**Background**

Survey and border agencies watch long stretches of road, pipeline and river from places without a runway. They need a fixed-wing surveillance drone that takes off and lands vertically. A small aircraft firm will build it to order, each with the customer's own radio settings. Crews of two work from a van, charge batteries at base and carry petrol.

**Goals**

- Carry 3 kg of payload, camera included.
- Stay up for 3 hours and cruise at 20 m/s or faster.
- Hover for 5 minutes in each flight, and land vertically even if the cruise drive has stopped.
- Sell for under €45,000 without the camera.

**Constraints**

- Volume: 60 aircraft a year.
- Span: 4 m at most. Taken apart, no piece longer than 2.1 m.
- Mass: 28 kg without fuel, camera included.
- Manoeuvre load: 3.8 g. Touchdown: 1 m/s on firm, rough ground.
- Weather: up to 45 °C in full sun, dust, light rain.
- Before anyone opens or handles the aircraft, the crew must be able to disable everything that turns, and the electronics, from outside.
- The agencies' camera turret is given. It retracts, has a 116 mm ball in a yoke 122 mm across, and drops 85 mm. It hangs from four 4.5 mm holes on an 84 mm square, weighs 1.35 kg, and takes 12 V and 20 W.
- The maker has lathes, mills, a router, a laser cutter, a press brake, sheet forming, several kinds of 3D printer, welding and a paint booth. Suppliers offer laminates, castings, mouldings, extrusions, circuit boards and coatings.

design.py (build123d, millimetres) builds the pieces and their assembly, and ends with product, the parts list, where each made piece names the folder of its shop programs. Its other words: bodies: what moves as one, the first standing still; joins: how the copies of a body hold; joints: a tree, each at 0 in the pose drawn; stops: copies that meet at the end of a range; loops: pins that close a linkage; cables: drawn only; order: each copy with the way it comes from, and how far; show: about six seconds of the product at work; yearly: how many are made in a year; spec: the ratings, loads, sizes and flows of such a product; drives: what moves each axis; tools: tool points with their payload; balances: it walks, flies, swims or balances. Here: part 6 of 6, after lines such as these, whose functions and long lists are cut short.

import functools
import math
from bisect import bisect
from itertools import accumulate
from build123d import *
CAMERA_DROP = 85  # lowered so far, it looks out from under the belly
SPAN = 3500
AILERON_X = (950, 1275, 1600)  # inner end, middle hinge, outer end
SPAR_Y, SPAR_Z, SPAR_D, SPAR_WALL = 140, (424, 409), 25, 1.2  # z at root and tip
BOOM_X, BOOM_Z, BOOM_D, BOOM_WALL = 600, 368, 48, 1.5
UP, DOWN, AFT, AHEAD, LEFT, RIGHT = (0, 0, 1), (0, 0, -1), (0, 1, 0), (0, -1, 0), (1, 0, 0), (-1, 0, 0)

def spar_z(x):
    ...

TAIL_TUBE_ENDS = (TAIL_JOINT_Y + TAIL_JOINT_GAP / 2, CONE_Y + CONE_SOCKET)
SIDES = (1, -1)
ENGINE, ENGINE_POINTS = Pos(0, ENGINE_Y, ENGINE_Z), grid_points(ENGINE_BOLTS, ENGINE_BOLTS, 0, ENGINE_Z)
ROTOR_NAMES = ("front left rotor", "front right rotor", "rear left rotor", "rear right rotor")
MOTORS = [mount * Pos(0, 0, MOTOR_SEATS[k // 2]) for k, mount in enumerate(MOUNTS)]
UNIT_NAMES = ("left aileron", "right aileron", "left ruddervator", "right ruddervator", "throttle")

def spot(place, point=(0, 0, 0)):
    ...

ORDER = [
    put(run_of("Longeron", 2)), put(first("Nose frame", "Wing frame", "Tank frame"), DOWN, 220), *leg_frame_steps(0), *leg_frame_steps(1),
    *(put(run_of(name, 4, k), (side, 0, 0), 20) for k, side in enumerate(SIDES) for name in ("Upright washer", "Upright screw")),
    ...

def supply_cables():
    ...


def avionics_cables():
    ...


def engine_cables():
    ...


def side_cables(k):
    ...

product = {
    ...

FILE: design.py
    # Lift rail, 44.4 V, 150 A in the hover and 356 A for seconds at the motors' peak: two 6-cell packs in series, 35 mm2 leads, 250 A fuse, lift switch, plus bar.
    #   The switch is on only while the arming plug (the rotors' stop) shuts its enable loop, which runs to the left wing tip with two pins to each wire at the root. Each rotor has a 70 A fuse and a 10 mm2 pair of its own, through the
    #   100 A bullet contacts of root and boom, to its 120 A controller (38 A in the hover, 89 A peak), and three phases to its motor. Signal leads are grey, and pass the 3 A pin headers.
    # The lift switch's gate driver is fed from its inlet, and has a lead of its own to the minus bar.
    # Each motor's Hall sensor has a three-core lead to its controller (5 V, ground, signal), which parks the blades along the boom by it.
    # The current sensor lies in the packs' minus lead, so it counts the avionics too. A divider on the power board gives the autopilot the packs' voltage.
    # Avionics rail, 44.4 V 5 A at most, tapped ahead of the main fuse; the 21.6 V standby pack takes over through the board's diodes if that fails, for an hour.
    #   Each of the two has a 10 A fuse and a pole of the master switch.
    # Power board, a fuse to each outlet: 5 V 2 A twice for the autopilot, which feeds the satellite antenna, pitot probe and current sensor; 12 V 2.5 A for gimbal and radio;
    #   12 V 1 A for the ignition, live only while the safety switch is shut and the autopilot holds its run output high (the engine's stop); and the servo regulator's supply.
    #   The run lead has three cores: run signal, ground and the packs' divided voltage.
    # Servo rail, 7.4 V 20 A from the regulator through the autopilot's outputs: a three-core lead to each of five servos, 3 A stalled.
    # The ignition has a lead to each spark plug and one from the crank sensor, and gives the autopilot the engine's speed. The gimbal has its own slip ring, and a video lead to the radio.
    # Leads are silicone-covered and end in each unit's own plug; one with several cores is drawn as one cable, without the slack that lets a unit be lifted out
    "cables": [*supply_cables(), *avionics_cables(), *engine_cables(), *side_cables(0), *side_cables(1)],
    "order": ORDER,
    "show": [
        {"move": {"left aileron servo": 22, "right aileron servo": -28, "left ruddervator servo": 28, "right ruddervator servo": 28}, "seconds": 0.7},
        {"move": {"left aileron servo": -28, "right aileron servo": 22, "left ruddervator servo": -20, "right ruddervator servo": 28}, "seconds": 0.7},
        {"move": {**{name: way * 1440 for name, way in zip(ROTOR_NAMES, (-1, 1, 1, -1))}, **{f"{name} servo": 0 for name in UNIT_NAMES}}, "seconds": 1.6, "steady": True},
        {"move": {**{name: way * 2520 for name, way in zip(ROTOR_NAMES, (-1, 1, 1, -1))}, "pusher": 1080, "throttle servo": 30, "camera lift": CAMERA_DROP}, "seconds": 1.5, "steady": True},
        {"move": {"pusher": 2880, "camera pan": 100, "camera tilt": 70, "left aileron servo": 14, "right aileron servo": -14, "left ruddervator servo": 15, "right ruddervator servo": -15},
         "seconds": 1.8, "steady": True},
    ],
    "spec": {"size": [SPAN, None, None], "grams": 28000, "volts": 44.4,
             "loads": [*({"on": f"Motor base-{k + 1}", "newtons": 135, "way": list(UP), "at": spot(MOTORS[k])} for k in (0, 2)),  # a rotor at full thrust
                       {"on": "Middle hinge rib-1", "newtons": 230, "way": list(UP), "at": [AILERON_X[1], SPAR_Y, round(spar_z(AILERON_X[1]) + SPAR_D / 2 + 2)]},  # the outer wing at 3.8 g
                       *({"on": f"Tail tube-{n}", "newtons": 80, "way": list(DOWN), "at": [side * BOOM_X, TAIL_TUBE_ENDS[1], BOOM_Z]} for n, side in enumerate(SIDES, 1)),  # a gust on the tail
                       {"on": "Engine-1", "newtons": 120, "way": list(AHEAD), "at": spot(ENGINE)}],
             "hot": {"Engine-1": 180, "Exhaust-1": 300}},  # the engine's heads; its mounting plate, beside the carburettor, stays near 80
}
